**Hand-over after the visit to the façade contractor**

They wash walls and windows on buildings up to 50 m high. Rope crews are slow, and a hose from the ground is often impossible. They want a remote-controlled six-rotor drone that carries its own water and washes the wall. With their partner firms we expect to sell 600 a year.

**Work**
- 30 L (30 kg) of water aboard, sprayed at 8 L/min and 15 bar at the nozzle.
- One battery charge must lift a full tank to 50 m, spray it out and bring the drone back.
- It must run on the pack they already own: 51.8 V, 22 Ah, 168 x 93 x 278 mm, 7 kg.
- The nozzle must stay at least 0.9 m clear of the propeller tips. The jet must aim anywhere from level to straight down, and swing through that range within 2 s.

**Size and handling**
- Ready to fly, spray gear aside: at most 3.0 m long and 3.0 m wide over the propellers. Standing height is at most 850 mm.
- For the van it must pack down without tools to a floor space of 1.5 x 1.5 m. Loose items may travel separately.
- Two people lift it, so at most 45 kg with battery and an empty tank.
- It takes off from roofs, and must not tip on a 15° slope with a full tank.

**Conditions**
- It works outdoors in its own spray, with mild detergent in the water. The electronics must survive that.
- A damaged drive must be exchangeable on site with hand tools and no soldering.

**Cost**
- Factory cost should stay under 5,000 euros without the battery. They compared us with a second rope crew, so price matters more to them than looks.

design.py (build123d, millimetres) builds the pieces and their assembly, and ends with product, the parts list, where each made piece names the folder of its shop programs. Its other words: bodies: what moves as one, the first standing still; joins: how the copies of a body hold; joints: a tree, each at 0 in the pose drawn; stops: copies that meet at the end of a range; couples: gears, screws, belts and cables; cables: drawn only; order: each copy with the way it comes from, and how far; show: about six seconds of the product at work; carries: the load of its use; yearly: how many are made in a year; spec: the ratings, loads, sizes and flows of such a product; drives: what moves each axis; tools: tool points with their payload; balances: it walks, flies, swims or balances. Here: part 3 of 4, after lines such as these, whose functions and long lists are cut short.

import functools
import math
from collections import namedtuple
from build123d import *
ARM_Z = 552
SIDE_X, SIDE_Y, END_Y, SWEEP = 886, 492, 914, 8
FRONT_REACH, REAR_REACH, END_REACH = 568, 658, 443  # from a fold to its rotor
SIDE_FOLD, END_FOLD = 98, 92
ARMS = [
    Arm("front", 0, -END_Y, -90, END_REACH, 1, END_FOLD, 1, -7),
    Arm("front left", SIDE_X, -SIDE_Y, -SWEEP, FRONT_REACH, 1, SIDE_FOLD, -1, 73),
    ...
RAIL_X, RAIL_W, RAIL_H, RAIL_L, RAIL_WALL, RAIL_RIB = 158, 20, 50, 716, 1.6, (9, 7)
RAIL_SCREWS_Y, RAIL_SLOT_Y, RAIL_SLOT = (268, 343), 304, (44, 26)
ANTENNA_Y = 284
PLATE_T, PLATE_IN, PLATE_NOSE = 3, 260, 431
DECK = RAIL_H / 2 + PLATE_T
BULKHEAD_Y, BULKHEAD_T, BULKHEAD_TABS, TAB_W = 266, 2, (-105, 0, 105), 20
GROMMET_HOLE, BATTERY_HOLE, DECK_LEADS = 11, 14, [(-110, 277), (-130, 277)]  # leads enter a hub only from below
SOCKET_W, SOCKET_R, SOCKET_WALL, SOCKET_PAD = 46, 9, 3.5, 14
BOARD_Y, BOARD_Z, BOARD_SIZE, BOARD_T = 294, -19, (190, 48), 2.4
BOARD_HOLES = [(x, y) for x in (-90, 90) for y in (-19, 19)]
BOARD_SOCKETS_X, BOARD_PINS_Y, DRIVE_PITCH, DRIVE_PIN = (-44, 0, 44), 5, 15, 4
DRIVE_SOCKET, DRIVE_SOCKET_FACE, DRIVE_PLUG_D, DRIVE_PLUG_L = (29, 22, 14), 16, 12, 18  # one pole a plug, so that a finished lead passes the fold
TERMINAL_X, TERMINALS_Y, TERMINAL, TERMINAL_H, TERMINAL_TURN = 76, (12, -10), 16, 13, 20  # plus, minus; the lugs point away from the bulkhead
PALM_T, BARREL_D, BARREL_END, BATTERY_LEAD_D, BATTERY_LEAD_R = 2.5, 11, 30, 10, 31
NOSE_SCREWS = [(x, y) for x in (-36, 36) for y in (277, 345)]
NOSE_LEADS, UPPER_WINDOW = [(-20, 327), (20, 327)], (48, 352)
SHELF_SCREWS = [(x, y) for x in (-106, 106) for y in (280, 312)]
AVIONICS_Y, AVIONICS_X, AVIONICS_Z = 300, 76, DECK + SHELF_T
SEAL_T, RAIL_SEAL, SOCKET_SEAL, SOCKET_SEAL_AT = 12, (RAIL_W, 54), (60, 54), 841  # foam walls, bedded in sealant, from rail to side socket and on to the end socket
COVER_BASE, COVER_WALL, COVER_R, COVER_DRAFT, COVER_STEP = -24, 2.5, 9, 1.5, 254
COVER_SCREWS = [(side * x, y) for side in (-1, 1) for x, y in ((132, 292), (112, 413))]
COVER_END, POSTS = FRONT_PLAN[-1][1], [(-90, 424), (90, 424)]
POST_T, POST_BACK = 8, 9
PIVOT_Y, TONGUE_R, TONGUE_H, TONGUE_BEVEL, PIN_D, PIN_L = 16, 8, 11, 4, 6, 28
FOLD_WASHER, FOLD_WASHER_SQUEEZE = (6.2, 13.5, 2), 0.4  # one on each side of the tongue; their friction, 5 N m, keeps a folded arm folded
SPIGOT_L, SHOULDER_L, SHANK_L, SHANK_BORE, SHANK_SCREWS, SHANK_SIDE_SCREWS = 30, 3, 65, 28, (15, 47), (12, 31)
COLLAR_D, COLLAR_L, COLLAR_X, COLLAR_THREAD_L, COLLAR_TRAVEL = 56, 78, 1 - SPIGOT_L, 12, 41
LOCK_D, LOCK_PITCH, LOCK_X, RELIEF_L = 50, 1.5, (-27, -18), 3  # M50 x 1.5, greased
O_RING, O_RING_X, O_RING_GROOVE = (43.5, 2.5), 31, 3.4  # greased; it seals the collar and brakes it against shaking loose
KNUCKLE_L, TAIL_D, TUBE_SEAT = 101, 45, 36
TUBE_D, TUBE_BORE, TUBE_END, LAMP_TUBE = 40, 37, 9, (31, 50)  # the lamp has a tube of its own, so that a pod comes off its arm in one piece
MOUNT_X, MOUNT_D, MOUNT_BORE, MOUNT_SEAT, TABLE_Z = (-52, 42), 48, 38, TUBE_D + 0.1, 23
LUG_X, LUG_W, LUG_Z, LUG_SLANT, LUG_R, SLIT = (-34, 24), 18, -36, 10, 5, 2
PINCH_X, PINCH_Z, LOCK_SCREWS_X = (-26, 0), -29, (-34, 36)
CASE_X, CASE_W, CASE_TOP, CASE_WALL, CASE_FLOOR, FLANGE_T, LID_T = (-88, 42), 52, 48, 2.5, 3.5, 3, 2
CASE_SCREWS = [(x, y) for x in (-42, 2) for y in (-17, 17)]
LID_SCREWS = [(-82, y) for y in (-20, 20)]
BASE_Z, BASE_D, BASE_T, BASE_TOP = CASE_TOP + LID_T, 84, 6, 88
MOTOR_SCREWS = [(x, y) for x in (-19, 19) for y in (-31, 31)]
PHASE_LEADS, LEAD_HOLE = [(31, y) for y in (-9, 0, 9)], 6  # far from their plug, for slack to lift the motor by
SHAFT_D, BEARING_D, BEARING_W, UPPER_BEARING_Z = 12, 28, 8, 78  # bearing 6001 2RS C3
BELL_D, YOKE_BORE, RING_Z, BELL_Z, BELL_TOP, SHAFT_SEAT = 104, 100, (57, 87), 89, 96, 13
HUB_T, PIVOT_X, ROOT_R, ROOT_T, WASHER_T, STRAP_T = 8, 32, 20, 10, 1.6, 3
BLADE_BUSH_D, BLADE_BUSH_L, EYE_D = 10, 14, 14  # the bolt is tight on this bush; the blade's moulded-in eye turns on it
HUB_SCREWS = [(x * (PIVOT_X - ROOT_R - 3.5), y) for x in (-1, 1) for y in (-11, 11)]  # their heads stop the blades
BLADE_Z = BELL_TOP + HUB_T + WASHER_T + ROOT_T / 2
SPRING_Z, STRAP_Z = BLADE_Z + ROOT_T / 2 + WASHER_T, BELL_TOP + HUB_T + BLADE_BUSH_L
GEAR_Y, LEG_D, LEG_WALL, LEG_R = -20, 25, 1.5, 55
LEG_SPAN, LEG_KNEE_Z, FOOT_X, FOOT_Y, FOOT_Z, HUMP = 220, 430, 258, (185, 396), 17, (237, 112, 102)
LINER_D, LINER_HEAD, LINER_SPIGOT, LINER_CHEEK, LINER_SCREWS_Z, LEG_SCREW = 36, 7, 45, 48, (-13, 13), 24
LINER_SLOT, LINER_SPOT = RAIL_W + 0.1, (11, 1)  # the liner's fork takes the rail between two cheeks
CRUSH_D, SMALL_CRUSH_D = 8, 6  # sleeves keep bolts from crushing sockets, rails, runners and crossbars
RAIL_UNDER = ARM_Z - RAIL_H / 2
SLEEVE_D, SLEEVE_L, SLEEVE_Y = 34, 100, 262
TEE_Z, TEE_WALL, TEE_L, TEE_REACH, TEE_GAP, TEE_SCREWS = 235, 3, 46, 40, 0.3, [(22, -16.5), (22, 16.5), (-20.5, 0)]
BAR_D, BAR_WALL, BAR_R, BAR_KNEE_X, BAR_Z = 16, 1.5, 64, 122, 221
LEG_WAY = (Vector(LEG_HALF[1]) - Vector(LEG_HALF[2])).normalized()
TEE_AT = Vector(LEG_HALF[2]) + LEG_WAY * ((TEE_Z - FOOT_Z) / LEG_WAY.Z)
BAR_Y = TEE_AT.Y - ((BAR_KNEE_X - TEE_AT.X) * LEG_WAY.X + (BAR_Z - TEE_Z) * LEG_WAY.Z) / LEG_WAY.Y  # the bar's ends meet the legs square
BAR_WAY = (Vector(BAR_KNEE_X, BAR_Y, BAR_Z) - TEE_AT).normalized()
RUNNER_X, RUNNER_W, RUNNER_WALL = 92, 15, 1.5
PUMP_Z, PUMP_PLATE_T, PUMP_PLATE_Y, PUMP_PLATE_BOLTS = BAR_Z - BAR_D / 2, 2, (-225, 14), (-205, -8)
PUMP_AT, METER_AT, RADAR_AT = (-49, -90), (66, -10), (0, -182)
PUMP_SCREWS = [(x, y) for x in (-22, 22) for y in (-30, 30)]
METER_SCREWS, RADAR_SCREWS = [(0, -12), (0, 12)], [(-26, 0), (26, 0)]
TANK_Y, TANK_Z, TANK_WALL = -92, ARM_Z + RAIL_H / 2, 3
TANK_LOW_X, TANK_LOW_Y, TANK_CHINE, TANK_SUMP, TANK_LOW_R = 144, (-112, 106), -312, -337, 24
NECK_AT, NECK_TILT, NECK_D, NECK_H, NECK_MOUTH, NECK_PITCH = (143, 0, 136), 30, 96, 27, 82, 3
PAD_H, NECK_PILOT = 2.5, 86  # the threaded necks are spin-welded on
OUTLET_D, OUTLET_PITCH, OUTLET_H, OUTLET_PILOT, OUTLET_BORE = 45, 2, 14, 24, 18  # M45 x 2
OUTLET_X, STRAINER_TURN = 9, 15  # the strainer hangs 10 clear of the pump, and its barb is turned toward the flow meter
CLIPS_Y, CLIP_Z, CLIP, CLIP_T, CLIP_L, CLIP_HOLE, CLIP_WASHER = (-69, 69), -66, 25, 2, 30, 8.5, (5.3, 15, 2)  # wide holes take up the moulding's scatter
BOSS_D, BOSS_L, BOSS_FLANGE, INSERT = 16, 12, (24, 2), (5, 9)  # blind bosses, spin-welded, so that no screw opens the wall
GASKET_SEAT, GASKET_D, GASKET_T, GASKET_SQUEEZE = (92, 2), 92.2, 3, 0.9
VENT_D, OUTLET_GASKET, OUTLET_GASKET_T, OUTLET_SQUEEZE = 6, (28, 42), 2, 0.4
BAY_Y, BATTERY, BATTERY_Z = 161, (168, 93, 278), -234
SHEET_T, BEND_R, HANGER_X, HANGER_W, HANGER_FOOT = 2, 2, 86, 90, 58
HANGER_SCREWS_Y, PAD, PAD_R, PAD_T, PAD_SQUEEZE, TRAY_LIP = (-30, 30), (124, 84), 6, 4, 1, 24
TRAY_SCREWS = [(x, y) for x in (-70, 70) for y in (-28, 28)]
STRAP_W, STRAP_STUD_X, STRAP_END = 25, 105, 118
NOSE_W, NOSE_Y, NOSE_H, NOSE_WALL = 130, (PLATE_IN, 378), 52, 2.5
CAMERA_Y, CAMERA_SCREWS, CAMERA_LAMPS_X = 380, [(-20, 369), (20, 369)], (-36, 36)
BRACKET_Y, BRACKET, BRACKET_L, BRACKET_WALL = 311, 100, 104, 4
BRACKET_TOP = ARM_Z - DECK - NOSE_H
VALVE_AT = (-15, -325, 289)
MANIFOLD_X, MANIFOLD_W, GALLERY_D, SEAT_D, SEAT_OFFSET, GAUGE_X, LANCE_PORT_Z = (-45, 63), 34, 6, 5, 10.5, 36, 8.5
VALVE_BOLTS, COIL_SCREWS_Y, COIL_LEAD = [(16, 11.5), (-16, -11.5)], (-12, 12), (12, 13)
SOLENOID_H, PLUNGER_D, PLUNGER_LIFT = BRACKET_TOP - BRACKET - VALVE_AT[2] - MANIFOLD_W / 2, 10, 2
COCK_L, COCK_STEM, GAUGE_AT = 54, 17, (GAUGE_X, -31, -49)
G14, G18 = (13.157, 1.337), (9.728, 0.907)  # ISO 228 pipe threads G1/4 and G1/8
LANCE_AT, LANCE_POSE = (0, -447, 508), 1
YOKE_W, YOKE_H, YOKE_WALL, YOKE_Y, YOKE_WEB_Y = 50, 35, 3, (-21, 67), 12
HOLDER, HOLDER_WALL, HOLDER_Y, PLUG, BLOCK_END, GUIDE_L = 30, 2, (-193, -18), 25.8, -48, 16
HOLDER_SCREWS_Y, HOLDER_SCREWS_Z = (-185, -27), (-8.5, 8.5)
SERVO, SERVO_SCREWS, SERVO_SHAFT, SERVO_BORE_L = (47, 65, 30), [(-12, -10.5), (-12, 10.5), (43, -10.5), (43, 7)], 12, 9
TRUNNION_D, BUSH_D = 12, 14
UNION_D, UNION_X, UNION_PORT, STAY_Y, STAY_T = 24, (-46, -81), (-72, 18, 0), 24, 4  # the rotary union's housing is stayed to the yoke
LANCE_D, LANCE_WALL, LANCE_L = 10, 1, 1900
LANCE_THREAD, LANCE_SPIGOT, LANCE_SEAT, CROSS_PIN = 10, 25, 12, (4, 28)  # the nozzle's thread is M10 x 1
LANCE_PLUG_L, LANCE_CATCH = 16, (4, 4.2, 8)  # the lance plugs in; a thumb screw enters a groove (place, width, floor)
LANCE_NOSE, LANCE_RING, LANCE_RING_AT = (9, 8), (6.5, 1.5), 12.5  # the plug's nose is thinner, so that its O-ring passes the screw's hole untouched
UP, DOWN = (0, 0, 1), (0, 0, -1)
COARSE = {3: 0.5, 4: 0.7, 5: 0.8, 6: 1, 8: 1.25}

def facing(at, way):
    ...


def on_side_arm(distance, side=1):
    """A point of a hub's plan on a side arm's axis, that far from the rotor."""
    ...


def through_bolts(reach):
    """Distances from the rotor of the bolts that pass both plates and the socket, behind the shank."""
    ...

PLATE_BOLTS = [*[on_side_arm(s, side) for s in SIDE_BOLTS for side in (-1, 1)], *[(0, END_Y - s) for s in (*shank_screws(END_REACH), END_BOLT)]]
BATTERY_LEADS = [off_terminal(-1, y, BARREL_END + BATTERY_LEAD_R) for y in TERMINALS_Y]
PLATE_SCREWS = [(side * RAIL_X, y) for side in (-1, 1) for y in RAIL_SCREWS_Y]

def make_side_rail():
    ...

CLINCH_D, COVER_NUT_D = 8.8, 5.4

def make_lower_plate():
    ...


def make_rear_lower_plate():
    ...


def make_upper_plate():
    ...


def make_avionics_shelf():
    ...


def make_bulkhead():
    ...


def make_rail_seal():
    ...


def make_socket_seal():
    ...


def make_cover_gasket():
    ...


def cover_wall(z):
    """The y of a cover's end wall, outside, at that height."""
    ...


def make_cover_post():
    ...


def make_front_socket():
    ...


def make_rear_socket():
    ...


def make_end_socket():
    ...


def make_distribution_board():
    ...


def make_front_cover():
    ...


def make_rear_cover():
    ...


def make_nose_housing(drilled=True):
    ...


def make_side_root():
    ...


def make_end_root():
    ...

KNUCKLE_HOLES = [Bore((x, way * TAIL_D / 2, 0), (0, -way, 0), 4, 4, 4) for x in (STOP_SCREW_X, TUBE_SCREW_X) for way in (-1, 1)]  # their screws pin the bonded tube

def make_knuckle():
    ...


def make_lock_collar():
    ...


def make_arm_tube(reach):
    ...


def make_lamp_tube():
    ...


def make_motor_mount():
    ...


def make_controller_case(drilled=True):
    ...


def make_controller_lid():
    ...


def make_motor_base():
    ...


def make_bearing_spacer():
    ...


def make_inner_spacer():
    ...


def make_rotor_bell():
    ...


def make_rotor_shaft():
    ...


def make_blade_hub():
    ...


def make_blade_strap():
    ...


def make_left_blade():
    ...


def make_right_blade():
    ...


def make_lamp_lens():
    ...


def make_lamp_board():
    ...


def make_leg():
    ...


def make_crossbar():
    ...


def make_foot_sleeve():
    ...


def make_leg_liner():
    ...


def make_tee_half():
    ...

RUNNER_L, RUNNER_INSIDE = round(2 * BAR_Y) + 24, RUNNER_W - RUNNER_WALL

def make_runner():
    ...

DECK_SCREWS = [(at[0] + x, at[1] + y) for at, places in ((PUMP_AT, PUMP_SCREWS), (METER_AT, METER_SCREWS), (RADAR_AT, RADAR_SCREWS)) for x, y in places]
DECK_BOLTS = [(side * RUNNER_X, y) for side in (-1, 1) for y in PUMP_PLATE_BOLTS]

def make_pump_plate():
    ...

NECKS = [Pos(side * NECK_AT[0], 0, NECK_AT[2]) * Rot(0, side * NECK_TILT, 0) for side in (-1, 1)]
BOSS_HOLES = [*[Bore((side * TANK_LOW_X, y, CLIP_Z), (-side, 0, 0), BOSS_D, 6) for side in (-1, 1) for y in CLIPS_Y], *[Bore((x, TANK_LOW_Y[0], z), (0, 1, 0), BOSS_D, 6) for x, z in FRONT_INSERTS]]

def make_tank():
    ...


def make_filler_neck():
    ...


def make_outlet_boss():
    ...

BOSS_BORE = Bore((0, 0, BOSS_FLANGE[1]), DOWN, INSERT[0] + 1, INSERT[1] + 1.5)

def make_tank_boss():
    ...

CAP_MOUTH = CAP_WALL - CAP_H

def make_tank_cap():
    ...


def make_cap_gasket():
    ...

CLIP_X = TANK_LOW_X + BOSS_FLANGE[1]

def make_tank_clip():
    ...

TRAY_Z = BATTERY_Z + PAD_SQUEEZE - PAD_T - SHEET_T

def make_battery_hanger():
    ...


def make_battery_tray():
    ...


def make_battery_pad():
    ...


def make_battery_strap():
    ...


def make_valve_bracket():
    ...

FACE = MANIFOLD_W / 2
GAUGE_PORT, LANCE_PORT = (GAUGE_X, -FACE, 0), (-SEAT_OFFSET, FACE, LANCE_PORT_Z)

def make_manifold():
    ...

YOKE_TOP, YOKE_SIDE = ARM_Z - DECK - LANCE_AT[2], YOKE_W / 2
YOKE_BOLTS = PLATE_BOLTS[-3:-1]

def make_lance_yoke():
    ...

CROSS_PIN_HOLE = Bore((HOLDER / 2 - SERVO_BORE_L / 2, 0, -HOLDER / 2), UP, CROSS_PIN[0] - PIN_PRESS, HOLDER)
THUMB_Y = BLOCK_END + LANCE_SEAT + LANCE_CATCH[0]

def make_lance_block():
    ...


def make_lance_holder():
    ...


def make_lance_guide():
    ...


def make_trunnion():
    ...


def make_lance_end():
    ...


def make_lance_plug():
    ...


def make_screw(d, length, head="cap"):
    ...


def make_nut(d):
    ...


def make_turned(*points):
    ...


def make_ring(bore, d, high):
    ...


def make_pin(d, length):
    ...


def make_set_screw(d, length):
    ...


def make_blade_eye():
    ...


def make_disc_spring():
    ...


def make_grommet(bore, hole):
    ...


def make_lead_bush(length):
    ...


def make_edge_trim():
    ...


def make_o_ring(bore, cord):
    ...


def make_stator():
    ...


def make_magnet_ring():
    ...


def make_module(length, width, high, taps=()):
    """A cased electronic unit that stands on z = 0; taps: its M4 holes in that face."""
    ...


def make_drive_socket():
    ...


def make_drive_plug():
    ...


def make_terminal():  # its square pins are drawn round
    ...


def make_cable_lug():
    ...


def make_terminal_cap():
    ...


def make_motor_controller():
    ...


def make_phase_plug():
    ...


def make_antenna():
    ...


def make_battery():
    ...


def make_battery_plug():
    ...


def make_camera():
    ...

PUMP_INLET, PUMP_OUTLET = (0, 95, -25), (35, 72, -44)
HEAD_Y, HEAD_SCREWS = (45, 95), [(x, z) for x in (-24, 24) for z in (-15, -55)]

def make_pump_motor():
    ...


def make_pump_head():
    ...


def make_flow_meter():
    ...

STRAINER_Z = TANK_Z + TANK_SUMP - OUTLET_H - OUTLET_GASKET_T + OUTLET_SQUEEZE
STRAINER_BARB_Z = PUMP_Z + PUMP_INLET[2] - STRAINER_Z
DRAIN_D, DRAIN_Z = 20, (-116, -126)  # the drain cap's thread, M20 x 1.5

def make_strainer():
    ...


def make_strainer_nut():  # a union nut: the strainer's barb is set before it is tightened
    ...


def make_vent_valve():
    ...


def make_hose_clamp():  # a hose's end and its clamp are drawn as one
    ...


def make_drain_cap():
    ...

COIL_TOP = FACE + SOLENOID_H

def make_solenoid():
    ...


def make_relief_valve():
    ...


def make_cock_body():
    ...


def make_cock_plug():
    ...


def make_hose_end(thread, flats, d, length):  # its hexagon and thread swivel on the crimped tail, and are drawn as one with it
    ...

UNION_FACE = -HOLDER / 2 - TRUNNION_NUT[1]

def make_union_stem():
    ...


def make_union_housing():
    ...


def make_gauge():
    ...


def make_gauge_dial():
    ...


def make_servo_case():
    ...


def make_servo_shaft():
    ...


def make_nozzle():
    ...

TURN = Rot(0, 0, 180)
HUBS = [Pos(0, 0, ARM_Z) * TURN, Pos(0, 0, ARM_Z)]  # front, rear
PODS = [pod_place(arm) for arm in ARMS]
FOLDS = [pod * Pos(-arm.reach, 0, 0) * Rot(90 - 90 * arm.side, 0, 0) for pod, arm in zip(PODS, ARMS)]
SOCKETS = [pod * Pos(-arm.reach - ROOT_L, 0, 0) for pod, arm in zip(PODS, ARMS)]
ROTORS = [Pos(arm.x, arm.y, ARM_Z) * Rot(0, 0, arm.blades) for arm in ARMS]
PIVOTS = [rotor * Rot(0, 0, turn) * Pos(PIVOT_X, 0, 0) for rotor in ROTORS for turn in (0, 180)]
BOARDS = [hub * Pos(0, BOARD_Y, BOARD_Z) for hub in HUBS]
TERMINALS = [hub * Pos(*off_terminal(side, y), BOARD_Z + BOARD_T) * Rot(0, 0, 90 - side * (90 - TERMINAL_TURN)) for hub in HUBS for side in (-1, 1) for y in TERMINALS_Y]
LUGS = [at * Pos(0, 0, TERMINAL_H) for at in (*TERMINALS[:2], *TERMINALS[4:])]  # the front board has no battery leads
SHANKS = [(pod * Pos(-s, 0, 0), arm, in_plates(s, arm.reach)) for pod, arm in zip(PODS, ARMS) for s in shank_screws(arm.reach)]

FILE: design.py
BOLTS = [(pod * Pos(-s, 0, 0), arm) for pod, arm in zip(PODS, ARMS) for s in through_bolts(arm.reach)]
GEARS = [Pos(0, GEAR_Y, 0), Pos(0, GEAR_Y, 0) * TURN]
LINERS = [gear * Pos(RAIL_X, way * LEG_SPAN, RAIL_UNDER) for gear in GEARS for way in (-1, 1)]
TEES = [gear * Location(Plane(origin=(side * TEE_AT.X, TEE_AT.Y, TEE_Z), x_dir=(side * BAR_WAY.X, BAR_WAY.Y, BAR_WAY.Z),
                              z_dir=Vector(side * BAR_WAY.X, BAR_WAY.Y, BAR_WAY.Z).cross(Vector(side * LEG_WAY.X, LEG_WAY.Y, LEG_WAY.Z)) * -side)) for gear in GEARS for side in (-1, 1)]
TANK, BAY, VALVES = Pos(0, TANK_Y, TANK_Z), Pos(0, BAY_Y, TANK_Z), Pos(VALVE_AT)
CLIPS = [TANK * turn * Pos(CLIP_X, y, -RAIL_H) for turn in (Rot(), TURN) for y in CLIPS_Y]
BOSSES = [TANK * facing(hole.at, -Vector(hole.along)) for hole in BOSS_HOLES]
CLIP_SCREWS = [[at * facing((CLIP_T, 0, CLIP_Z + RAIL_H), (1, 0, 0)) for at in CLIPS], [at * facing((RAIL_X - CLIP_X, 0, -CLIP_T), DOWN) for at in CLIPS]]  # into the tank, and into the rail
STRAINER = Pos(OUTLET_X, TANK_Y, STRAINER_Z) * Rot(0, 0, STRAINER_TURN)
CAPS = [TANK * neck * Pos(0, 0, NECK_H + GASKET_T - GASKET_SQUEEZE) for neck in NECKS]
NOSE, PUMP = HUBS[0] * Pos(0, 0, -DECK), Pos(*PUMP_AT, PUMP_Z)
BRACKET_AT = Pos(0, -BRACKET_Y, BRACKET_TOP - BRACKET / 2)
YOKE = Pos(LANCE_AT)
LANCE = YOKE * Rot(LANCE_POSE, 0, 0)
LANCE_ROOT = LANCE * facing((0, BLOCK_END + LANCE_SEAT, 0), (0, -1, 0))
NOZZLE = LANCE_ROOT * Pos(0, 0, LANCE_L + LANCE_THREAD)
TRUNNION = LANCE * facing((-HOLDER / 2, 0, 0), (-1, 0, 0))
NIPPLES, NIPPLE_L = [VALVES * facing(LANCE_PORT, (0, 1, 0)), YOKE * facing(UNION_PORT, (0, 1, 0))], 20
HOSE_ENDS, HOSE_END_L = [VALVES * facing((MANIFOLD_X[1] + COCK_L, 0, 0), (1, 0, 0)), PUMP * facing(PUMP_OUTLET, (1, 0, 0))], 48
FLIP = Rot(180, 0, 0)
BARBS = [STRAINER * facing((16, 0, STRAINER_BARB_Z), (1, 0, 0)), *[Pos(*METER_AT, PUMP_Z) * facing((0, way * 20, PUMP_INLET[2]), (0, way, 0)) for way in (-1, 1)], PUMP * facing(PUMP_INLET, (0, 1, 0))]
PLUG_AT, PLUG_L = (-188, 255, 441), 42
CONVERTER_Y, CONVERTER = 318, (50, 44, 18)
FLIGHT_CONTROLLER, POWER_MODULE, RECEIVER, SATELLITE = (72, 48, 18), (48, 44, 16), (48, 44, 14), (56, 52, 16)


def arms_with(**wanted):
    return [k for k, arm in enumerate(ARMS) if all(getattr(arm, key) == value for key, value in wanted.items())]


if __name__ == "__main__":
    rail, upper_plate, bulkhead, board = make_side_rail(), make_upper_plate(), make_bulkhead(), make_distribution_board()
    front_socket, rear_socket, end_socket, side_root, end_root = make_front_socket(), make_rear_socket(), make_end_socket(), make_side_root(), make_end_root()
    front_tube, rear_tube, end_tube = make_arm_tube(FRONT_REACH), make_arm_tube(REAR_REACH), make_arm_tube(END_REACH)
    knuckle, collar, mount, case, lid, base = make_knuckle(), make_lock_collar(), make_motor_mount(), make_controller_case(), make_controller_lid(), make_motor_base()
    spacer, stator, magnets, bell, shaft, hub, strap = make_bearing_spacer(), make_stator(), make_magnet_ring(), make_rotor_bell(), make_rotor_shaft(), make_blade_hub(), make_blade_strap()
    left_blade, right_blade, lens, lamp, drive_socket, drive_plug = make_left_blade(), make_right_blade(), make_lamp_lens(), make_lamp_board(), make_drive_socket(), make_drive_plug()
    leg, sleeve, liner, tee, crossbar, runner = make_leg(), make_foot_sleeve(), make_leg_liner(), make_tee_half(), make_crossbar(), make_runner()
    post, neck, cap, gasket, clip, hanger = make_cover_post(), make_filler_neck(), make_tank_cap(), make_cap_gasket(), make_tank_clip(), make_battery_hanger()
    shelf, rail_seal, socket_seal, cover_gasket, boss = make_avionics_shelf(), make_rail_seal(), make_socket_seal(), make_cover_gasket(), make_tank_boss()
    terminal, lug, terminal_cap, controller, phase_plug = make_terminal(), make_cable_lug(), make_terminal_cap(), make_motor_controller(), make_phase_plug()
    lamp_tube, inner_spacer, set_screw, shaft_washer = make_lamp_tube(), make_inner_spacer(), make_set_screw(4, 4), make_ring(5.3, 15, 1.2)
    assembly = Compound(children=[
        Pos(RAIL_X, 0, ARM_Z) * rail,  # Side rail-1
        Pos(-RAIL_X, 0, ARM_Z) * Rot(0, 180, 0) * rail,  # Side rail-2
        *[at * Pos(RAIL_X - RAIL_W / 2, way * RAIL_SLOT_Y, 0) * make_edge_trim() for at in HUBS[::-1] for way in (-1, 1)],  # Edge trim
        NOSE * make_lower_plate(),  # Lower plate-1
        HUBS[1] * Pos(0, 0, -DECK) * make_rear_lower_plate(),  # Rear lower plate-1
        *[at * Pos(0, 0, RAIL_H / 2) * upper_plate for at in HUBS],  # Upper plate
        *[at * turn * Pos(x, y, DECK) * make_screw(5, 10, "button") for turn in (Rot(0, 180, 0), Rot()) for at in HUBS for x, y in PLATE_SCREWS],  # Plate screw
        *[at * Pos(0, BULKHEAD_Y + BULKHEAD_T / 2, 0) * Rot(90, 0, 0) * bulkhead for at in HUBS],  # Bulkhead
        *[at * Pos(side * RAIL_X, RAIL_L / 2, 0) * Rot(-90, 0, 0) * rail_seal for at in HUBS for side in (-1, 1)],  # Rail seal
        *[at * Pos(*on_side_arm(SOCKET_SEAL_AT, side)) * Rot(0, 0, side * SWEEP) * Pos(0, SOCKET_W / 2, 0) * Rot(-90, 0, 0) * socket_seal for at in HUBS for side in (-1, 1)],  # Socket seal
        *[at * Pos(0, 0, DECK) * cover_gasket for at in HUBS],  # Cover gasket
        *[HUBS[1] * Pos(x, y, -DECK) * make_grommet(BATTERY_LEAD_D + 1, BATTERY_HOLE) for x, y in BATTERY_LEADS],  # Grommet
        *[NOSE * Pos(x, y, 0) * make_grommet(8, GROMMET_HOLE) for x, y in (*NOSE_LEADS, *DECK_LEADS)],  # Plate grommet
        *[at * Pos(x, BOARD_Y + y, -DECK) * make_ring(3, 4.2, DECK + BOARD_Z) for at in HUBS for x, y in BOARD_HOLES],  # Standoff
        *[at * board for at in BOARDS],  # Distribution board
        *[at * Pos(x, y, BOARD_T) * make_screw(3, 8) for at in BOARDS for x, y in BOARD_HOLES],  # Board screw
        *[at * Pos(x, BOARD_PINS_Y, BOARD_T) * drive_socket for at in BOARDS for x in BOARD_SOCKETS_X],  # Drive socket
        *[at * facing((x + way * DRIVE_PITCH / 2, BOARD_PINS_Y + DRIVE_SOCKET_FACE, BOARD_T + DRIVE_SOCKET[2] / 2), (0, 1, 0)) * drive_plug for at in BOARDS for x in BOARD_SOCKETS_X for way in (-1, 1)],  # Drive plug
        *[at * terminal for at in TERMINALS],  # Terminal
        *[at * lug for at in LUGS],  # Cable lug
        *[at * Pos(0, 0, PALM_T) * make_screw(8, 12, "button") for at in LUGS],  # Terminal screw
        *[at * terminal_cap for at in TERMINALS],  # Terminal cap
        *[SOCKETS[k] * front_socket for k in arms_with(reach=FRONT_REACH)],  # Front socket
        *[SOCKETS[k] * rear_socket for k in arms_with(reach=REAR_REACH)],  # Rear socket
        *[SOCKETS[k] * end_socket for k in arms_with(reach=END_REACH)],  # End socket
        *[FOLDS[k] * side_root for k in arms_with(fold=SIDE_FOLD)],  # Side root
        *[FOLDS[k] * end_root for k in arms_with(fold=END_FOLD)],  # End root
        *[at * Pos(0, 0, -RAIL_H / 2) * make_ring(6.2, CRUSH_D, RAIL_H) for at, _ in BOLTS],  # Socket sleeve
        *[at * Pos(0, 0, DECK) * make_screw(6, 65, "button") for at, _ in BOLTS],  # Plate bolt
        *[HUBS[0] * Pos(x, y, -DECK - YOKE_WALL) * FLIP * make_screw(6, 20, "button") for x, y in YOKE_BOLTS],  # Yoke bolt
        *[at * Pos(0, 0, -DECK) * FLIP * make_nut(6) for at, arm in BOLTS if arm.reach != END_REACH],  # Plate nut
        *[at * Pos(*PLATE_BOLTS[-1], -DECK) * make_turned((3, -4), (5.5, -4), (5.5, 0), (CLINCH_D / 2 + 0.04, 0), (CLINCH_D / 2 + 0.04, 2.2), (3, 2.2)) for at in HUBS],  # Clinch nut
        *[at * turn * Pos(0, 0, DECK) * make_screw(6, 16, "button") for turn in (Rot(), FLIP) for at, arm, plated in SHANKS if plated and (turn is not FLIP or arm is not ARMS[0])],  # Root bolt
        *[at * turn * Pos(0, 0, RAIL_H / 2) * make_screw(6, 12, "button") for turn in (Rot(), FLIP) for at, _, plated in SHANKS if not plated],  # Root screw
        *[SOCKETS[k] * facing((-x, way * SOCKET_W / 2, 0), (0, way, 0)) * make_screw(6, 10, "button") for k in arms_with(reach=FRONT_REACH) for way in (-1, 1) for x in SHANK_SIDE_SCREWS],  # Socket screw
        *[at * Pos(x - POST_T / 2, y, 0) * Location(Plane.YZ) * post for at in HUBS for x, y in POSTS],  # Cover post
        *[at * turn * Pos(x, y, DECK) * make_screw(4, 10, "button") for turn in (Rot(0, 180, 0), Rot()) for at in HUBS for x, y in POSTS],  # Post screw
        *[at * facing((x, cover_wall(-3), 0), (0, 1, 0)) * make_screw(4, 10, "button") for at in HUBS for x, _ in POSTS],  # End screw
        HUBS[0] * make_front_cover(),  # Front cover-1
        HUBS[1] * make_rear_cover(),  # Rear cover-1
        *[at * Pos(x, y, DECK + COVER_WALL) * make_screw(4, 8, "button") for at in HUBS for x, y in COVER_SCREWS],  # Cover screw
        *[at * Pos(x, y, RAIL_H / 2) * FLIP * make_turned((2, 2), (3.95, 2), (3.95, 0), (COVER_NUT_D / 2, 0), (COVER_NUT_D / 2, -0.9), (2, -0.9)) for at in HUBS for x, y in COVER_SCREWS],  # Cover nut
        *[at * Pos(0, 0, DECK) * shelf for at in HUBS],  # Avionics shelf
        *[at * Pos(x, y, AVIONICS_Z) * make_screw(3, 6, "button") for at in HUBS for x, y in SHELF_SCREWS],  # Shelf screw
        HUBS[0] * Pos(0, AVIONICS_Y, AVIONICS_Z) * make_module(*FLIGHT_CONTROLLER),  # Flight controller-1
        HUBS[0] * Pos(-AVIONICS_X, AVIONICS_Y, AVIONICS_Z) * make_module(*POWER_MODULE),  # Power module-1
        HUBS[0] * Pos(AVIONICS_X, AVIONICS_Y, AVIONICS_Z) * make_module(*RECEIVER),  # Receiver-1
        *[at * Pos(0, AVIONICS_Y, AVIONICS_Z + z) * make_module(*SATELLITE) for at, z in ((HUBS[1], 0), (HUBS[0], FLIGHT_CONTROLLER[2]))],  # Satellite receiver
        NOSE * Pos(RAIL_X, ANTENNA_Y, 0) * make_antenna(),  # Antenna-1

        NOSE * make_nose_housing(),  # Nose housing-1
        *[NOSE * Pos(x, y, PLATE_T) * make_screw(4, 60) for x, y in NOSE_SCREWS],  # Nose screw
        NOSE * Pos(0, CONVERTER_Y, NOSE_WALL - NOSE_H) * make_module(*CONVERTER),  # Converter-1
        NOSE * Pos(0, 0, -NOSE_H) * make_camera(),  # Camera-1
        *[NOSE * facing((x, CAMERA_Y + 13, -NOSE_H - 13), (0, 1, 0)) * make_turned((0, 0), (9, 0), (9, 2.5), (5, 4), (0, 4)) for x in CAMERA_LAMPS_X],  # Camera lamp
        *[NOSE * Pos(x, y, NOSE_WALL - NOSE_H) * make_screw(3, 8) for x, y in CAMERA_SCREWS],  # Camera screw

        *[at * facing((O_RING_X, 0, 0), (1, 0, 0)) * make_o_ring(*O_RING) for at in FOLDS],  # Collar O-ring
        *[at * knuckle for at in FOLDS],  # Knuckle
        *[at * Pos(0, PIVOT_Y, -PIN_L / 2) * make_pin(PIN_D, PIN_L) for at in FOLDS],  # Hinge pin
        *[at * facing((0, PIVOT_Y, way * TONGUE_H / 2), (0, 0, way)) * make_ring(*FOLD_WASHER) for at in FOLDS for way in (-1, 1)],  # Fold washer
        *[at * Pos(COLLAR_X, 0, 0) * collar for at in FOLDS],  # Lock collar
        *[at * facing(hole.at, -Vector(hole.along)) * make_screw(4, 5) for at in FOLDS for hole in KNUCKLE_HOLES[:2]],  # Stop screw
        *[at * facing(hole.at, -Vector(hole.along)) * Pos(0, 0, -0.2) * set_screw for at in FOLDS for hole in KNUCKLE_HOLES[2:]],  # Tube screw
        *[PODS[k] * front_tube for k in arms_with(reach=FRONT_REACH)],  # Front tube
        *[PODS[k] * rear_tube for k in arms_with(reach=REAR_REACH)],  # Rear tube
        *[PODS[k] * end_tube for k in arms_with(reach=END_REACH)],  # End tube
        *[at * mount for at in PODS],  # Motor mount
        *[at * lamp_tube for at in PODS],  # Lamp tube
        *[at * facing((x, way * MOUNT_D / 2, 0), (0, way, 0)) * make_screw(4, 6, "button") for at in PODS for way in (-1, 1) for x in LOCK_SCREWS_X],  # Lock screw
        *[at * facing((x, -LUG_W / 2, PINCH_Z), (0, -1, 0)) * make_screw(5, 16) for at in PODS for x in PINCH_X],  # Pinch screw
        *[at * case for at in PODS],  # Controller case
        *[at * Pos(x, y, TABLE_Z + CASE_FLOOR) * make_screw(4, 12, "sunk") for at in PODS for x, y in CASE_SCREWS],  # Case screw
        *[at * controller for at in PODS],  # Motor controller
        *[at * phase_plug for at in PODS],  # Phase plug
        *[at * lid for at in PODS],  # Controller lid
        *[at * Pos(x, y, BASE_Z) * make_screw(3, 8, "button") for at in PODS for x, y in LID_SCREWS],  # Lid screw
        *[at * base for at in PODS],  # Motor base
        *[at * Pos(x, y, CASE_TOP - FLANGE_T) * FLIP * make_screw(4, 10) for at in PODS for x, y in MOTOR_SCREWS],  # Motor screw
        *[at * Pos(x, y, BASE_Z + BASE_T) * make_lead_bush(BASE_T) for at in PODS for x, y in PHASE_LEADS],  # Lead bush
        *[at * stator for at in PODS],  # Stator
        *[at * Pos(0, 0, z) * make_ring(17.3, BEARING_D, BEARING_W) for at in PODS for z in (BASE_Z, UPPER_BEARING_Z)],  # Outer ring
        *[at * Pos(0, 0, BASE_Z + BEARING_W) * spacer for at in PODS],  # Bearing spacer
        *[at * facing((MOUNT_X[1], 0, 0), (1, 0, 0)) * lens for at in PODS],  # Lamp lens
        *[at * facing((LAMP_TUBE[1], 0, 0), (1, 0, 0)) * lamp for at in PODS],  # Lamp board

        *[at * Pos(0, 0, z) * make_ring(SHAFT_D, 17.1, BEARING_W) for at in ROTORS for z in (BASE_Z, UPPER_BEARING_Z)],  # Inner ring
        *[at * Pos(0, 0, BASE_Z + BEARING_W) * inner_spacer for at in ROTORS],  # Inner spacer
        *[at * shaft for at in ROTORS],  # Rotor shaft
        *[at * bell for at in ROTORS],  # Rotor bell
        *[at * magnets for at in ROTORS],  # Magnet ring
        *[at * Pos(0, 0, UPPER_BEARING_Z + BEARING_W) * make_ring(SHAFT_D + 0.1, 16, BELL_Z - UPPER_BEARING_Z - BEARING_W) for at in ROTORS],  # Shaft ring
        *[at * Pos(0, 0, BASE_Z - 1.2) * shaft_washer for at in ROTORS],  # Shaft washer
        *[at * Pos(0, 0, BASE_Z - 1.2) * FLIP * make_screw(5, 12, "button") for at in ROTORS],  # Shaft screw
        *[at * Pos(0, 0, BELL_TOP) * hub for at in ROTORS],  # Blade hub
        *[at * Pos(x, y, BELL_TOP + HUB_T) * make_screw(4, 14) for at in ROTORS for x, y in HUB_SCREWS],  # Hub screw
        *[at * Pos(0, 0, BELL_TOP + HUB_T) * make_ring(6.2, BLADE_BUSH_D, BLADE_BUSH_L) for at in PIVOTS],  # Blade bush
        *[at * Pos(0, 0, z) * make_ring(10.5, 20, WASHER_T) for z in (BELL_TOP + HUB_T, SPRING_Z - WASHER_T) for at in PIVOTS],  # Blade washer
        *[at * Pos(0, 0, SPRING_Z) * make_disc_spring() for at in PIVOTS],  # Disc spring
        *[at * Pos(0, 0, BLADE_Z - ROOT_T / 2) * make_blade_eye() for at in PIVOTS],  # Blade eye
        *[PIVOTS[2 * k + j] * Pos(0, 0, BLADE_Z) * left_blade for k in arms_with(spin=1) for j in (0, 1)],  # Left blade
        *[PIVOTS[2 * k + j] * Pos(0, 0, BLADE_Z) * right_blade for k in arms_with(spin=-1) for j in (0, 1)],  # Right blade
        *[at * Pos(0, 0, STRAP_Z) * strap for at in ROTORS],  # Blade strap
        *[at * Pos(0, 0, STRAP_Z + STRAP_T) * make_screw(6, 25, "button") for at in PIVOTS],  # Blade bolt

        *[at * liner for at in LINERS],  # Leg liner
        *[at * facing((LINER_D / 2 - LINER_SPOT[1], 0, RAIL_H / 2 + z), (1, 0, 0)) * make_screw(5, 35, "button") for at in LINERS for z in LINER_SCREWS_Z],  # Liner screw
        *[at * facing((-RAIL_W / 2, 0, RAIL_H / 2 + z), (1, 0, 0)) * make_ring(5.3, CRUSH_D, RAIL_W) for at in LINERS for z in LINER_SCREWS_Z],  # Rail sleeve
        *[at * Pos(side * RUNNER_X, BAR_Y, PUMP_Z - RUNNER_INSIDE) * make_ring(4.2, SMALL_CRUSH_D, RUNNER_INSIDE + BAR_D) for at in GEARS for side in (-1, 1)],  # Runner sleeve
        *[Pos(x, y, PUMP_Z - RUNNER_INSIDE) * make_ring(4.2, SMALL_CRUSH_D, RUNNER_INSIDE) for x, y in DECK_BOLTS],  # Deck sleeve
        *[at * leg for at in GEARS],  # Leg
        *[at * facing((LEG_D / 2, 0, -LINER_HEAD - LEG_SCREW), (1, 0, 0)) * make_screw(5, 35, "button") for at in LINERS],  # Leg screw
        *[at * facing((-LEG_D / 2, 0, -LINER_HEAD - LEG_SCREW), (-1, 0, 0)) * make_nut(5) for at in LINERS],  # Leg nut
        *[at * Pos(FOOT_X, way * SLEEVE_Y, FOOT_Z) * Rot(90, 0, 0) * sleeve for at in GEARS for way in (-1, 1)],  # Foot sleeve
        *[at * Pos(0, BAR_Y, BAR_Z) * crossbar for at in GEARS],  # Crossbar
        *[at * turn * tee for at in TEES for turn in (Rot(), FLIP)],  # Tee half
        *[at * Pos(x, y, TEE_GAP + TEE_WALL) * make_screw(4, 12) for at in TEES for x, y in TEE_SCREWS],  # Tee screw
        *[at * Pos(x, y, -TEE_GAP - TEE_WALL) * FLIP * make_nut(4) for at in TEES for x, y in TEE_SCREWS],  # Tee nut
        *[Pos(side * RUNNER_X, GEAR_Y, PUMP_Z - RUNNER_W / 2) * runner for side in (-1, 1)],  # Runner
        *[at * Pos(side * RUNNER_X, BAR_Y, PUMP_Z - RUNNER_W) * FLIP * make_screw(4, 40, "button") for at in GEARS for side in (-1, 1)],  # Runner bolt
        *[at * Pos(side * RUNNER_X, BAR_Y, BAR_Z + BAR_D / 2) * make_nut(4) for at in GEARS for side in (-1, 1)],  # Runner nut
        Pos(0, 0, PUMP_Z) * make_pump_plate(),  # Pump plate-1
        *[Pos(x, y, PUMP_Z + PUMP_PLATE_T) * make_screw(4, 25, "button") for x, y in DECK_BOLTS],  # Deck bolt
        *[Pos(x, y, PUMP_Z - RUNNER_W) * FLIP * make_nut(4) for x, y in DECK_BOLTS],  # Deck nut
        *[Pos(x, y, PUMP_Z + PUMP_PLATE_T) * make_screw(4, 8, "button") for x, y in DECK_SCREWS],  # Deck screw
        PUMP * make_pump_motor(),  # Pump motor-1
        PUMP * make_pump_head(),  # Pump head-1
        *[PUMP * facing((x, HEAD_Y[1], z), (0, 1, 0)) * make_screw(4, 60) for x, z in HEAD_SCREWS],  # Pump screw
        Pos(*METER_AT, PUMP_Z) * make_flow_meter(),  # Flow meter-1
        Pos(*RADAR_AT, PUMP_Z) * FLIP * make_module(70, 70, 18, tuple(RADAR_SCREWS)),  # Radar-1

        TANK * make_tank(),  # Tank-1
        *[at * boss for at in BOSSES],  # Tank boss
        *[at * Pos(0, 0, BOSS_FLANGE[1]) * make_turned((2.5, 0), (BOSS_BORE.d / 2, 0), (BOSS_BORE.d / 2, -INSERT[1]), (2.5, -INSERT[1])) for at in BOSSES],  # Tank insert
        *[at * clip for at in CLIPS],  # Tank clip
        *[at * make_ring(*CLIP_WASHER) for row in CLIP_SCREWS for at in row],  # Clip washer
        *[at * Pos(0, 0, CLIP_WASHER[2]) * make_screw(5, 12, "button") for at in CLIP_SCREWS[0]],  # Tank screw
        *[at * Pos(0, 0, CLIP_WASHER[2]) * make_screw(5, 12, "button") for at in CLIP_SCREWS[1]],  # Clip screw
        *[TANK * at * neck for at in NECKS],  # Filler neck
        TANK * Pos(OUTLET_X, 0, TANK_SUMP) * make_outlet_boss(),  # Outlet boss-1
        *[at * cap for at in CAPS],  # Tank cap
        *[at * gasket for at in CAPS],  # Cap gasket
        *[at * make_vent_valve() for at in CAPS],  # Vent valve
        STRAINER * make_ring(*OUTLET_GASKET, OUTLET_GASKET_T),  # Outlet gasket-1
        *[at * make_hose_clamp() for at in BARBS],  # Hose clamp
        STRAINER * make_strainer_nut(),  # Strainer nut-1
        STRAINER * make_strainer(),  # Strainer-1
        STRAINER * make_drain_cap(),  # Drain cap-1
        *[BAY * turn * hanger for turn in (Rot(), TURN)],  # Battery hanger
        *[BAY * Pos(side * RAIL_X, y, SHEET_T) * make_screw(5, 10, "button") for side in (-1, 1) for y in HANGER_SCREWS_Y],  # Hanger screw
        BAY * Pos(0, 0, TRAY_Z) * make_battery_tray(),  # Battery tray-1
        *[BAY * Pos(x, y, TRAY_Z + SHEET_T) * FLIP * make_pin(4, 10) for x, y in TRAY_SCREWS],  # Tray stud
        *[BAY * Pos(x, y, TRAY_Z - SHEET_T) * FLIP * make_nut(4) for x, y in TRAY_SCREWS],  # Tray nut
        BAY * Pos(0, 0, TRAY_Z + SHEET_T) * make_battery_pad(),  # Battery pad-1
        BAY * Pos(0, 0, BATTERY_Z) * make_battery(),  # Battery-1
        BAY * make_battery_strap(),  # Battery strap-1
        *[BAY * Pos(side * STRAP_STUD_X, 0, 0) * make_pin(5, 16) for side in (-1, 1)],  # Strap stud
        *[BAY * Pos(side * STRAP_STUD_X, 0, 2 * SHEET_T) * make_turned((2.5, 0), (5, 0), (5, 6.5), (10, 6.5), (10, 11.5), (2.5, 11.5)) for side in (-1, 1)],  # Strap nut
        Pos(PLUG_AT) * make_battery_plug(),  # Battery plug-1

        BRACKET_AT * make_valve_bracket(),  # Valve bracket-1
        VALVES * Pos(*COIL_LEAD, COIL_TOP + BRACKET_WALL) * make_lead_bush(BRACKET_WALL),  # Coil lead bush-1
        VALVES * make_manifold(),  # Manifold-1
        VALVES * make_solenoid(),  # Solenoid valve-1
        VALVES * Pos(0, 0, FACE) * make_pin(PLUNGER_D, 36),  # Valve plunger-1
        *[VALVES * Pos(x, y, -FACE) * FLIP * make_screw(4, 40) for x, y in VALVE_BOLTS],  # Valve bolt
        *[VALVES * Pos(0, y, COIL_TOP + BRACKET_WALL) * make_screw(4, 10, "button") for y in COIL_SCREWS_Y],  # Coil screw
        VALVES * facing((MANIFOLD_X[0], 0, 0), (-1, 0, 0)) * make_relief_valve(),  # Relief valve-1
        VALVES * Pos(MANIFOLD_X[1], 0, 0) * make_cock_body(),  # Cock body-1
        VALVES * Pos(MANIFOLD_X[1], 0, 0) * make_cock_plug(),  # Cock plug-1
        *[at * make_hose_end(G14[0], 19, 24, HOSE_END_L) for at in HOSE_ENDS],  # Hose end
        *[at * make_hose_end(G18[0], 14, 16, NIPPLE_L) for at in NIPPLES],  # Hose nipple
        VALVES * make_gauge(),  # Gauge-1
        VALVES * Pos(GAUGE_AT[0], GAUGE_AT[1] - 9, GAUGE_AT[2]) * Rot(90, 0, 0) * make_gauge_dial(),  # Gauge dial-1
        YOKE * make_lance_yoke(),  # Lance yoke-1
        YOKE * facing((YOKE_WALL - YOKE_SIDE, 0, 0), (-1, 0, 0)) * make_turned((6, -1), (BUSH_D / 2 + 0.02, -1), (BUSH_D / 2 + 0.02, YOKE_WALL), (10, YOKE_WALL), (10, YOKE_WALL + 1), (6, YOKE_WALL + 1)),  # Trunnion bush-1
        YOKE * make_servo_case(),  # Servo case-1
        *[YOKE * facing((YOKE_SIDE + SERVO[0], y, z), (1, 0, 0)) * make_screw(3, 50) for y, z in SERVO_SCREWS],  # Servo screw
        LANCE * make_servo_shaft(),  # Servo shaft-1
        LANCE * make_lance_block(),  # Lance block-1
        LANCE * Pos(CROSS_PIN_HOLE.at[0], 0, -CROSS_PIN[1] / 2) * make_pin(*CROSS_PIN),  # Cross pin-1
        TRUNNION * make_trunnion(),  # Trunnion-1
        LANCE * make_union_stem(),  # Union stem-1
        YOKE * make_union_housing(),  # Union housing-1
        YOKE * facing((-YOKE_SIDE, STAY_Y, 0), (-1, 0, 0)) * make_ring(4.2, CRUSH_D, -YOKE_SIDE - UNION_X[0]),  # Union stay-1
        YOKE * facing((UNION_X[0] - STAY_T, STAY_Y, 0), (-1, 0, 0)) * make_screw(4, 30, "button"),  # Stay screw-1
        LANCE * make_lance_holder(),  # Lance holder-1
        LANCE * Pos(0, HOLDER_SCREWS_Y[0], 0) * make_lance_guide(),  # Lance guide-1
        *[LANCE * facing((side * HOLDER / 2, y, z), (side, 0, 0)) * make_screw(3, 8, "button") for side in (-1, 1) for y in HOLDER_SCREWS_Y for z in HOLDER_SCREWS_Z],  # Holder screw
        LANCE_ROOT * make_ring(LANCE_D - 2 * LANCE_WALL, LANCE_D, LANCE_L),  # Lance-1
        LANCE_ROOT * make_lance_plug(),  # Lance plug-1
        LANCE_ROOT * Pos(0, 0, -LANCE_RING_AT) * make_o_ring(*LANCE_RING),  # Lance O-ring-1
        LANCE * facing((0, THUMB_Y, -LANCE_CATCH[2] / 2), DOWN) * make_turned((0, 0), (2, 0), (2, 12), (8, 12), (8, 15.5), (0, 15.5)),  # Thumb screw-1
        LANCE_ROOT * Pos(0, 0, LANCE_L) * FLIP * make_lance_end(),  # Lance end-1
        NOZZLE * make_nozzle(),  # Nozzle-1
    ])


# ======== The product

def made(name, material, finish, **more):
    return name, {"folder": name.lower().replace(" ", "_"), "material": material, "finish": finish, **more}


def bought(name, what, finish=None, grams=None, **more):
    return name, {"bought": what, **({"finish": finish} if finish else {}), **({"grams": grams} if grams else {}), **more}


def thread(male, d, pitch, start, end):
    return {"male": male, "d": d, "pitch": pitch, "from": list(start), "to": list(end)}


def taps(places, z, depth, d=4):
    return [thread(False, d, COARSE[d], (x, y, z), (x, y, z + depth)) for x, y in places]


def spot(place, *at):
    return [round(v, 3) for v in (place * Pos(*at)).position]


def aim(place, *way):
    return [round(v, 5) for v in (Vector(spot(place, *[1000 * w for w in way])) - place.position).normalized()]


def copies(name, first, count=1):
    return [f"{name}-{first + j + 1}" for j in range(count)]


def of_arm(name, k, count=1):
    return copies(name, k * count, count)


def by_reach(kind, k):
    reach = ARMS[k].reach
    return f"{ {FRONT_REACH: 'Front', REAR_REACH: 'Rear', END_REACH: 'End'}[reach]} {kind}-{arms_with(reach=reach).index(k) + 1}"


def root_of(k):
    return f"{'Side' if ARMS[k].fold == SIDE_FOLD else 'End'} root-{arms_with(fold=ARMS[k].fold).index(k) + 1}"


def blades_of(k):
    return of_arm("Left blade" if ARMS[k].spin > 0 else "Right blade", arms_with(spin=ARMS[k].spin).index(k), 2)


ALLOY, EXTRUDED, SHEET, NYLON, STAINLESS = "aluminium 6061-T6", "aluminium 6063-T6", "aluminium 5052-H32", "PA6-GF30", "stainless steel 304"
BLACK, BLACK_PAINT, BLACK_PLASTIC, BLUE, WHITE, BRIGHT = "#161618 anodised", "#161618 paint", "#151517 plastic", "#2018c8 plastic", "#f2f1ec plastic", "aluminium"
MOTOR, BEARING, SERVO_UNIT = "frameless outrunner motor 9620, 100 rpm/V, 51.8 V, 55 A rated, 110 A peak", "BEARING 6001 2RS", "servo actuator 24 V 60 W, 20 N m at stall, with worm gearbox, position sensor and a slip clutch at 22 N m"
PUMP_UNIT = "brushless plunger pump 51.8 V 450 W, 8 L/min at 18 bar, with driver, speed input, pressure switch and unloader at 20 bar"  # 240 W go into the water
UNION_UNIT, SOLENOID_UNIT, COCK_UNIT = "rotary union G1/8, elbow, 40 bar", "solenoid valve 24 V 10 W, normally closed, 25 bar, flange seal", "plug cock G1/4, 40 bar"
CAMERA_UNIT, GAUGE_UNIT, STRAINER_UNIT = "camera 24 V 8 W with two lamps", "pressure gauge 44 mm, 25 bar, G1/8 elbow", "suction strainer 50 mesh with union nut and drain cap"

PIECES = dict([
    made("Side rail", EXTRUDED, BLACK), made("Lower plate", ALLOY, BLACK), made("Rear lower plate", ALLOY, BLACK), made("Upper plate", ALLOY, BLACK), made("Bulkhead", ALLOY, BLACK), made("Avionics shelf", SHEET, BLACK),
    *[made(name, "foam", "black rubber") for name in ("Rail seal", "Socket seal", "Cover gasket")],  # closed-cell EPDM
    made("Front socket", ALLOY, BLACK), made("Rear socket", ALLOY, BLACK), made("End socket", ALLOY, BLACK),
    made("Cover post", ALLOY, BRIGHT), made("Front cover", "ABS", BLUE), made("Rear cover", "ABS", BLUE), made("Nose housing", NYLON, BLACK_PLASTIC),
    made("Distribution board", "FR4", "black plastic"), made("Lamp board", "FR4", "white plastic"), made("Lamp lens", "PC", "#f0f0f0 plastic"),
    *[made(name, ALLOY, BLACK, threads=[thread(True, LOCK_D, LOCK_PITCH, (LOCK_X[0], 0, 0), (LOCK_X[1], 0, 0))]) for name in ("Side root", "End root")], made("Knuckle", ALLOY, BLACK),
    made("Lock collar", ALLOY, BLACK, threads=[thread(False, LOCK_D, LOCK_PITCH, (0, 0, 0), (COLLAR_THREAD_L, 0, 0))]),
    made("Motor mount", EXTRUDED, BLACK), made("Controller case", "aluminium A380", BLACK_PAINT), made("Controller lid", SHEET, BLACK),
    made("Motor base", ALLOY, BLACK), made("Bearing spacer", ALLOY, BRIGHT), made("Inner spacer", ALLOY, BRIGHT), made("Rotor bell", ALLOY, BLACK), made("Rotor shaft", "stainless steel 303", "stainless steel"),
    made("Blade hub", ALLOY, BLACK), made("Blade strap", ALLOY, BLACK),
    made("Left blade", NYLON, "#202022 plastic"), made("Right blade", NYLON, "#202022 plastic"),
    made("Leg", ALLOY, BLACK_PAINT), made("Crossbar", ALLOY, BLACK_PAINT), made("Foot sleeve", "rubber EPDM", "black rubber"), made("Leg liner", ALLOY, BLACK),
    made("Tee half", NYLON, BLACK_PLASTIC), made("Runner", EXTRUDED, BLACK), made("Pump plate", SHEET, BLACK),
    made("Tank", "HDPE", WHITE), made("Filler neck", "HDPE", WHITE, threads=[thread(True, NECK_D, NECK_PITCH, (0, 0, PAD_H), (0, 0, NECK_H))]),
    made("Outlet boss", "HDPE", WHITE, threads=[thread(True, OUTLET_D, OUTLET_PITCH, (0, 0, -OUTLET_H), (0, 0, -6))]),
    made("Tank cap", "PP", BLACK_PLASTIC, threads=[thread(False, NECK_D, NECK_PITCH, (0, 0, -GASKET_T), (0, 0, CAP_MOUTH))]),
    made("Cap gasket", "foam", "black rubber"),  # closed-cell EPDM, which a hand can squeeze
    made("Tank clip", EXTRUDED, BRIGHT), made("Tank boss", "HDPE", WHITE),
    made("Battery hanger", SHEET, BLACK), made("Battery tray", SHEET, BLACK), made("Battery strap", SHEET, BLACK), made("Battery pad", "foam", "black rubber"),
    made("Valve bracket", EXTRUDED, BRIGHT), made("Manifold", ALLOY, "#b9c4ee anodised"), made("Lance yoke", EXTRUDED, BLACK),
    made("Lance block", ALLOY, BLACK, threads=[thread(False, 10, 1, (-HOLDER / 2, 0, 0), (9.5 - HOLDER / 2, 0, 0))]),
    made("Lance holder", EXTRUDED, BLACK), made("Lance guide", "acetal (POM)", BLACK_PLASTIC),
    made("Trunnion", "stainless steel 303", "stainless steel", threads=[thread(True, 10, 1, (0, 0, -8), (0, 0, -2))]),
    made("Lance end", "stainless steel 303", "stainless steel", threads=[thread(True, 10, 1, (0, 0, -LANCE_THREAD), (0, 0, 0))]), made("Lance plug", "stainless steel 303", "stainless steel"),

    *[bought(f"{name} tube", f"carbon fibre tube 40 x 37 x {length}", "#1b1b1f plastic", round(0.28 * length), material="carbon fibre") for name, length in (
        *[(name, reach - TUBE_SEAT + TUBE_END) for name, reach in (("Front", FRONT_REACH), ("Rear", REAR_REACH), ("End", END_REACH))], ("Lamp", LAMP_TUBE[1] - LAMP_TUBE[0]))],
    bought("Lance", f"lined carbon fibre pressure tube 10 x 8 x {LANCE_L}, 40 bar", "#26262b plastic", 85, material="carbon fibre"),
    bought("Stator", MOTOR, "copper", 640), bought("Magnet ring", MOTOR, BLACK_PAINT, 200), bought("Outer ring", BEARING, "steel", 16), bought("Inner ring", BEARING, "steel", 6),
    bought("Motor controller", "potted field-oriented motor controller 14S 120 A", "#2b2b2e plastic", 110), bought("Phase plug", "keyed three-pole bullet plug 5.5 mm, 80 A, 150 A peak", "yellow plastic", 9),
    bought("Drive socket", "sealed two-pole board socket 120 A, each pole keyed", "yellow plastic", 16), bought("Drive plug", "sealed keyed single-pole plug 120 A", "yellow plastic", 6),
    bought("Terminal", "press-fit power terminal M8, 250 A, 500 A peak", "brass", 22, material="brass C360", threads=taps([(0, 0)], TERMINAL_H, -12, 8)),
    bought("Cable lug", "crimped tube lug M8 for 16 to 25 mm2", "copper", 11, material="copper"), bought("Terminal cap", f"insulating cap for a {TERMINAL} mm terminal", "black rubber", 2.5, material="silicone"),
    bought("Flight controller", "flight controller 5 V 3 W with inertial unit and barometer", "#26262a paint", 90), bought("Power module", "power module 60 V to 5 V 3 A with voltage sensing", "#26262a paint", 45),
    bought("Receiver", "radio receiver 5 V 2 W, 2.4 GHz, with video link", "#3a4350 paint", 35), bought("Satellite receiver", "RTK satellite receiver 5 V 1 W with antenna", "#26262a plastic", 50),
    bought("Antenna", "whip antenna 2.4 GHz, M6 stud", BLACK_PLASTIC, 15, threads=[thread(True, 6, 1, (0, 0, 0), (0, 0, 9))]),
    bought("Converter", "potted DC converter 60 V to 24 V 5 A with three switched outputs and CAN hub", "#77777a paint", 90),
    bought("Camera", CAMERA_UNIT, BLACK_PLASTIC, 95, threads=taps(CAMERA_SCREWS, 0, -7, 3)), bought("Camera lamp", CAMERA_UNIT, "white plastic", 2),
    bought("Radar", "ground radar 5 V 2 W, sealed", BLACK_PLASTIC, 95, threads=taps(RADAR_SCREWS, 0, 8)),
    bought("Battery", "lithium battery 14S 51.8 V 22 Ah in a hard case, with protection board, fuse and thermistor", "#6d6d70 plastic", 7000),
    bought("Battery plug", "anti-spark plug and socket 250 A, 500 A peak, for 25 mm2", "#4a4a48 plastic", 70),
    bought("Pump motor", PUMP_UNIT, "#8a8388 paint", 950, threads=[*taps(PUMP_SCREWS, 0, -9), *[thread(False, 4, COARSE[4], (x, HEAD_Y[0], z), (x, HEAD_Y[0] - 12, z)) for x, z in HEAD_SCREWS]]),
    bought("Pump head", PUMP_UNIT, BLACK_PAINT, 500, threads=[thread(False, *G14, PUMP_OUTLET, (PUMP_OUTLET[0] - 11, *PUMP_OUTLET[1:]))]),
    bought("Flow meter", "flow meter 5 V, 10 L/min", BLACK_PLASTIC, 55, threads=taps(METER_SCREWS, 0, -8)),
    bought("Strainer", STRAINER_UNIT, "clear", 45, material="PP", threads=[thread(True, DRAIN_D, 1.5, *[(0, 0, z) for z in DRAIN_Z])]),
    bought("Drain cap", STRAINER_UNIT, "#3a3838 plastic", 15, threads=[thread(False, DRAIN_D, 1.5, *[(0, 0, z) for z in DRAIN_Z])]),
    bought("Strainer nut", STRAINER_UNIT, BLACK_PLASTIC, 15, material="PP", threads=[thread(False, OUTLET_D, OUTLET_PITCH, (0, 0, 0), (0, 0, 10))]),
    bought("Outlet gasket", f"flat gasket {OUTLET_GASKET[0]} x {OUTLET_GASKET[1]} x {OUTLET_GASKET_T}", "black rubber", 2, material="rubber EPDM"),
    bought("Vent valve", f"duckbill vent valve for a {VENT_D} mm hole", "black rubber", 0.3, material="rubber EPDM"), bought("Hose clamp", "ear clamp 13 mm on the hose's end", "black rubber", 3, material="rubber EPDM"),  # its steel band is drawn with the hose
    bought("Solenoid valve", SOLENOID_UNIT, BLACK_PLASTIC, 290, threads=[*taps(VALVE_BOLTS, FACE, 9), *taps([(0, y) for y in COIL_SCREWS_Y], COIL_TOP, -9)]),
    bought("Valve plunger", SOLENOID_UNIT, "stainless steel", 20),
    bought("Relief valve", "adjustable relief valve G1/4, 22 bar, venting to the air", "#3a55e0 paint", 130, threads=[thread(True, *G14, (0, 0, -9), (0, 0, 0))]),
    bought("Cock body", COCK_UNIT, "#9fb0ee paint", 70, threads=[thread(True, *G14, (-9, 0, 0), (0, 0, 0)), thread(False, *G14, (COCK_L - 11, 0, 0), (COCK_L, 0, 0))]),
    bought("Cock plug", COCK_UNIT, "#6f7fe0 plastic", 12),
    bought("Hose end", "crimped swivel hose end G1/4 with sleeve, 40 bar", "#2c2c2a plastic", 45, threads=[thread(True, *G14, (0, 0, -7), (0, 0, 0))]),
    bought("Hose nipple", "crimped swivel hose end G1/8, 40 bar", "stainless steel", 20, threads=[thread(True, *G18, (0, 0, -7), (0, 0, 0))]),
    bought("Union stem", UNION_UNIT, "stainless steel", 22, threads=[thread(True, *G18, (UNION_FACE + 7, 0, 0), (UNION_FACE, 0, 0))]),
    bought("Union housing", UNION_UNIT, BLACK, 48, threads=[thread(False, *G18, UNION_PORT, (UNION_PORT[0], UNION_PORT[1] - 8.5, 0))]),
    bought("Thumb screw", "knurled screw DIN 653 M4 x 12", "stainless steel", 6, material=STAINLESS, threads=[thread(True, 4, COARSE[4], (0, 0, 0), (0, 0, 12))]),
    bought("Gauge", GAUGE_UNIT, "stainless steel", 85, threads=[thread(True, *G18, (GAUGE_X, 7 - FACE, 0), (GAUGE_X, -FACE, 0))]), bought("Gauge dial", GAUGE_UNIT, "white plastic", 3),
    bought("Servo case", SERVO_UNIT, BLACK, 270), bought("Servo shaft", SERVO_UNIT, "stainless steel", 30),
    bought("Trunnion bush", "flanged plain bush 12 x 14 x 5", "#55555a plastic", 1, material="acetal (POM)"),
    bought("Nozzle", "flat spray nozzle 25 deg, 8 L/min at 15 bar, M10 x 1", "stainless steel", 28, material=STAINLESS, threads=[thread(False, 10, 1, (0, 0, -LANCE_THREAD), (0, 0, 0))]),
    *[bought(name, f"grommet {bore} x {hole} x {PLATE_T}", "black rubber", 1, material="rubber EPDM") for name, bore, hole in (("Grommet", BATTERY_LEAD_D + 1, BATTERY_HOLE), ("Plate grommet", 8, GROMMET_HOLE))],
    bought("Tank insert", f"INSERT M{INSERT[0]}x{INSERT[1]}"),
    bought("Clinch nut", "self-clinching nut M6", "stainless steel", 2.5, material=STAINLESS, threads=taps([(0, 0)], -4, 6.2, 6)),
    *[bought(name, f"spacer sleeve {d} x {bore} x {length}", "stainless steel", round(0.0062 * (d * d - bore * bore) * length, 1), material=STAINLESS) for name, d, bore, length in (
        ("Socket sleeve", CRUSH_D, 6.2, RAIL_H), ("Rail sleeve", CRUSH_D, 5.3, RAIL_W), ("Runner sleeve", SMALL_CRUSH_D, 4.2, RUNNER_INSIDE + BAR_D), ("Deck sleeve", SMALL_CRUSH_D, 4.2, RUNNER_INSIDE),
        ("Blade bush", BLADE_BUSH_D, 6.2, BLADE_BUSH_L), ("Union stay", CRUSH_D, 4.2, -YOKE_SIDE - UNION_X[0]))],
    *[bought(name, f"push-in cable bush 4 x {LEAD_HOLE} x {length}", "black rubber", 0.2, material="rubber EPDM") for name, length in (("Lead bush", BASE_T), ("Coil lead bush", BRACKET_WALL))],
    bought("Edge trim", f"oblong grommet {RAIL_SLOT[0]} x {RAIL_SLOT[1]} x {RAIL_WALL}", "black rubber", 2, material="rubber EPDM"),
    *[bought(name, f"ORING {bore}x{cord}", "black rubber", material="rubber EPDM") for name, (bore, cord) in (("Collar O-ring", O_RING), ("Lance O-ring", LANCE_RING))],
    bought("Fold washer", "friction washer {} x {} x {}, 90 Shore A".format(*FOLD_WASHER), "black rubber", 0.3, material="rubber EPDM"),
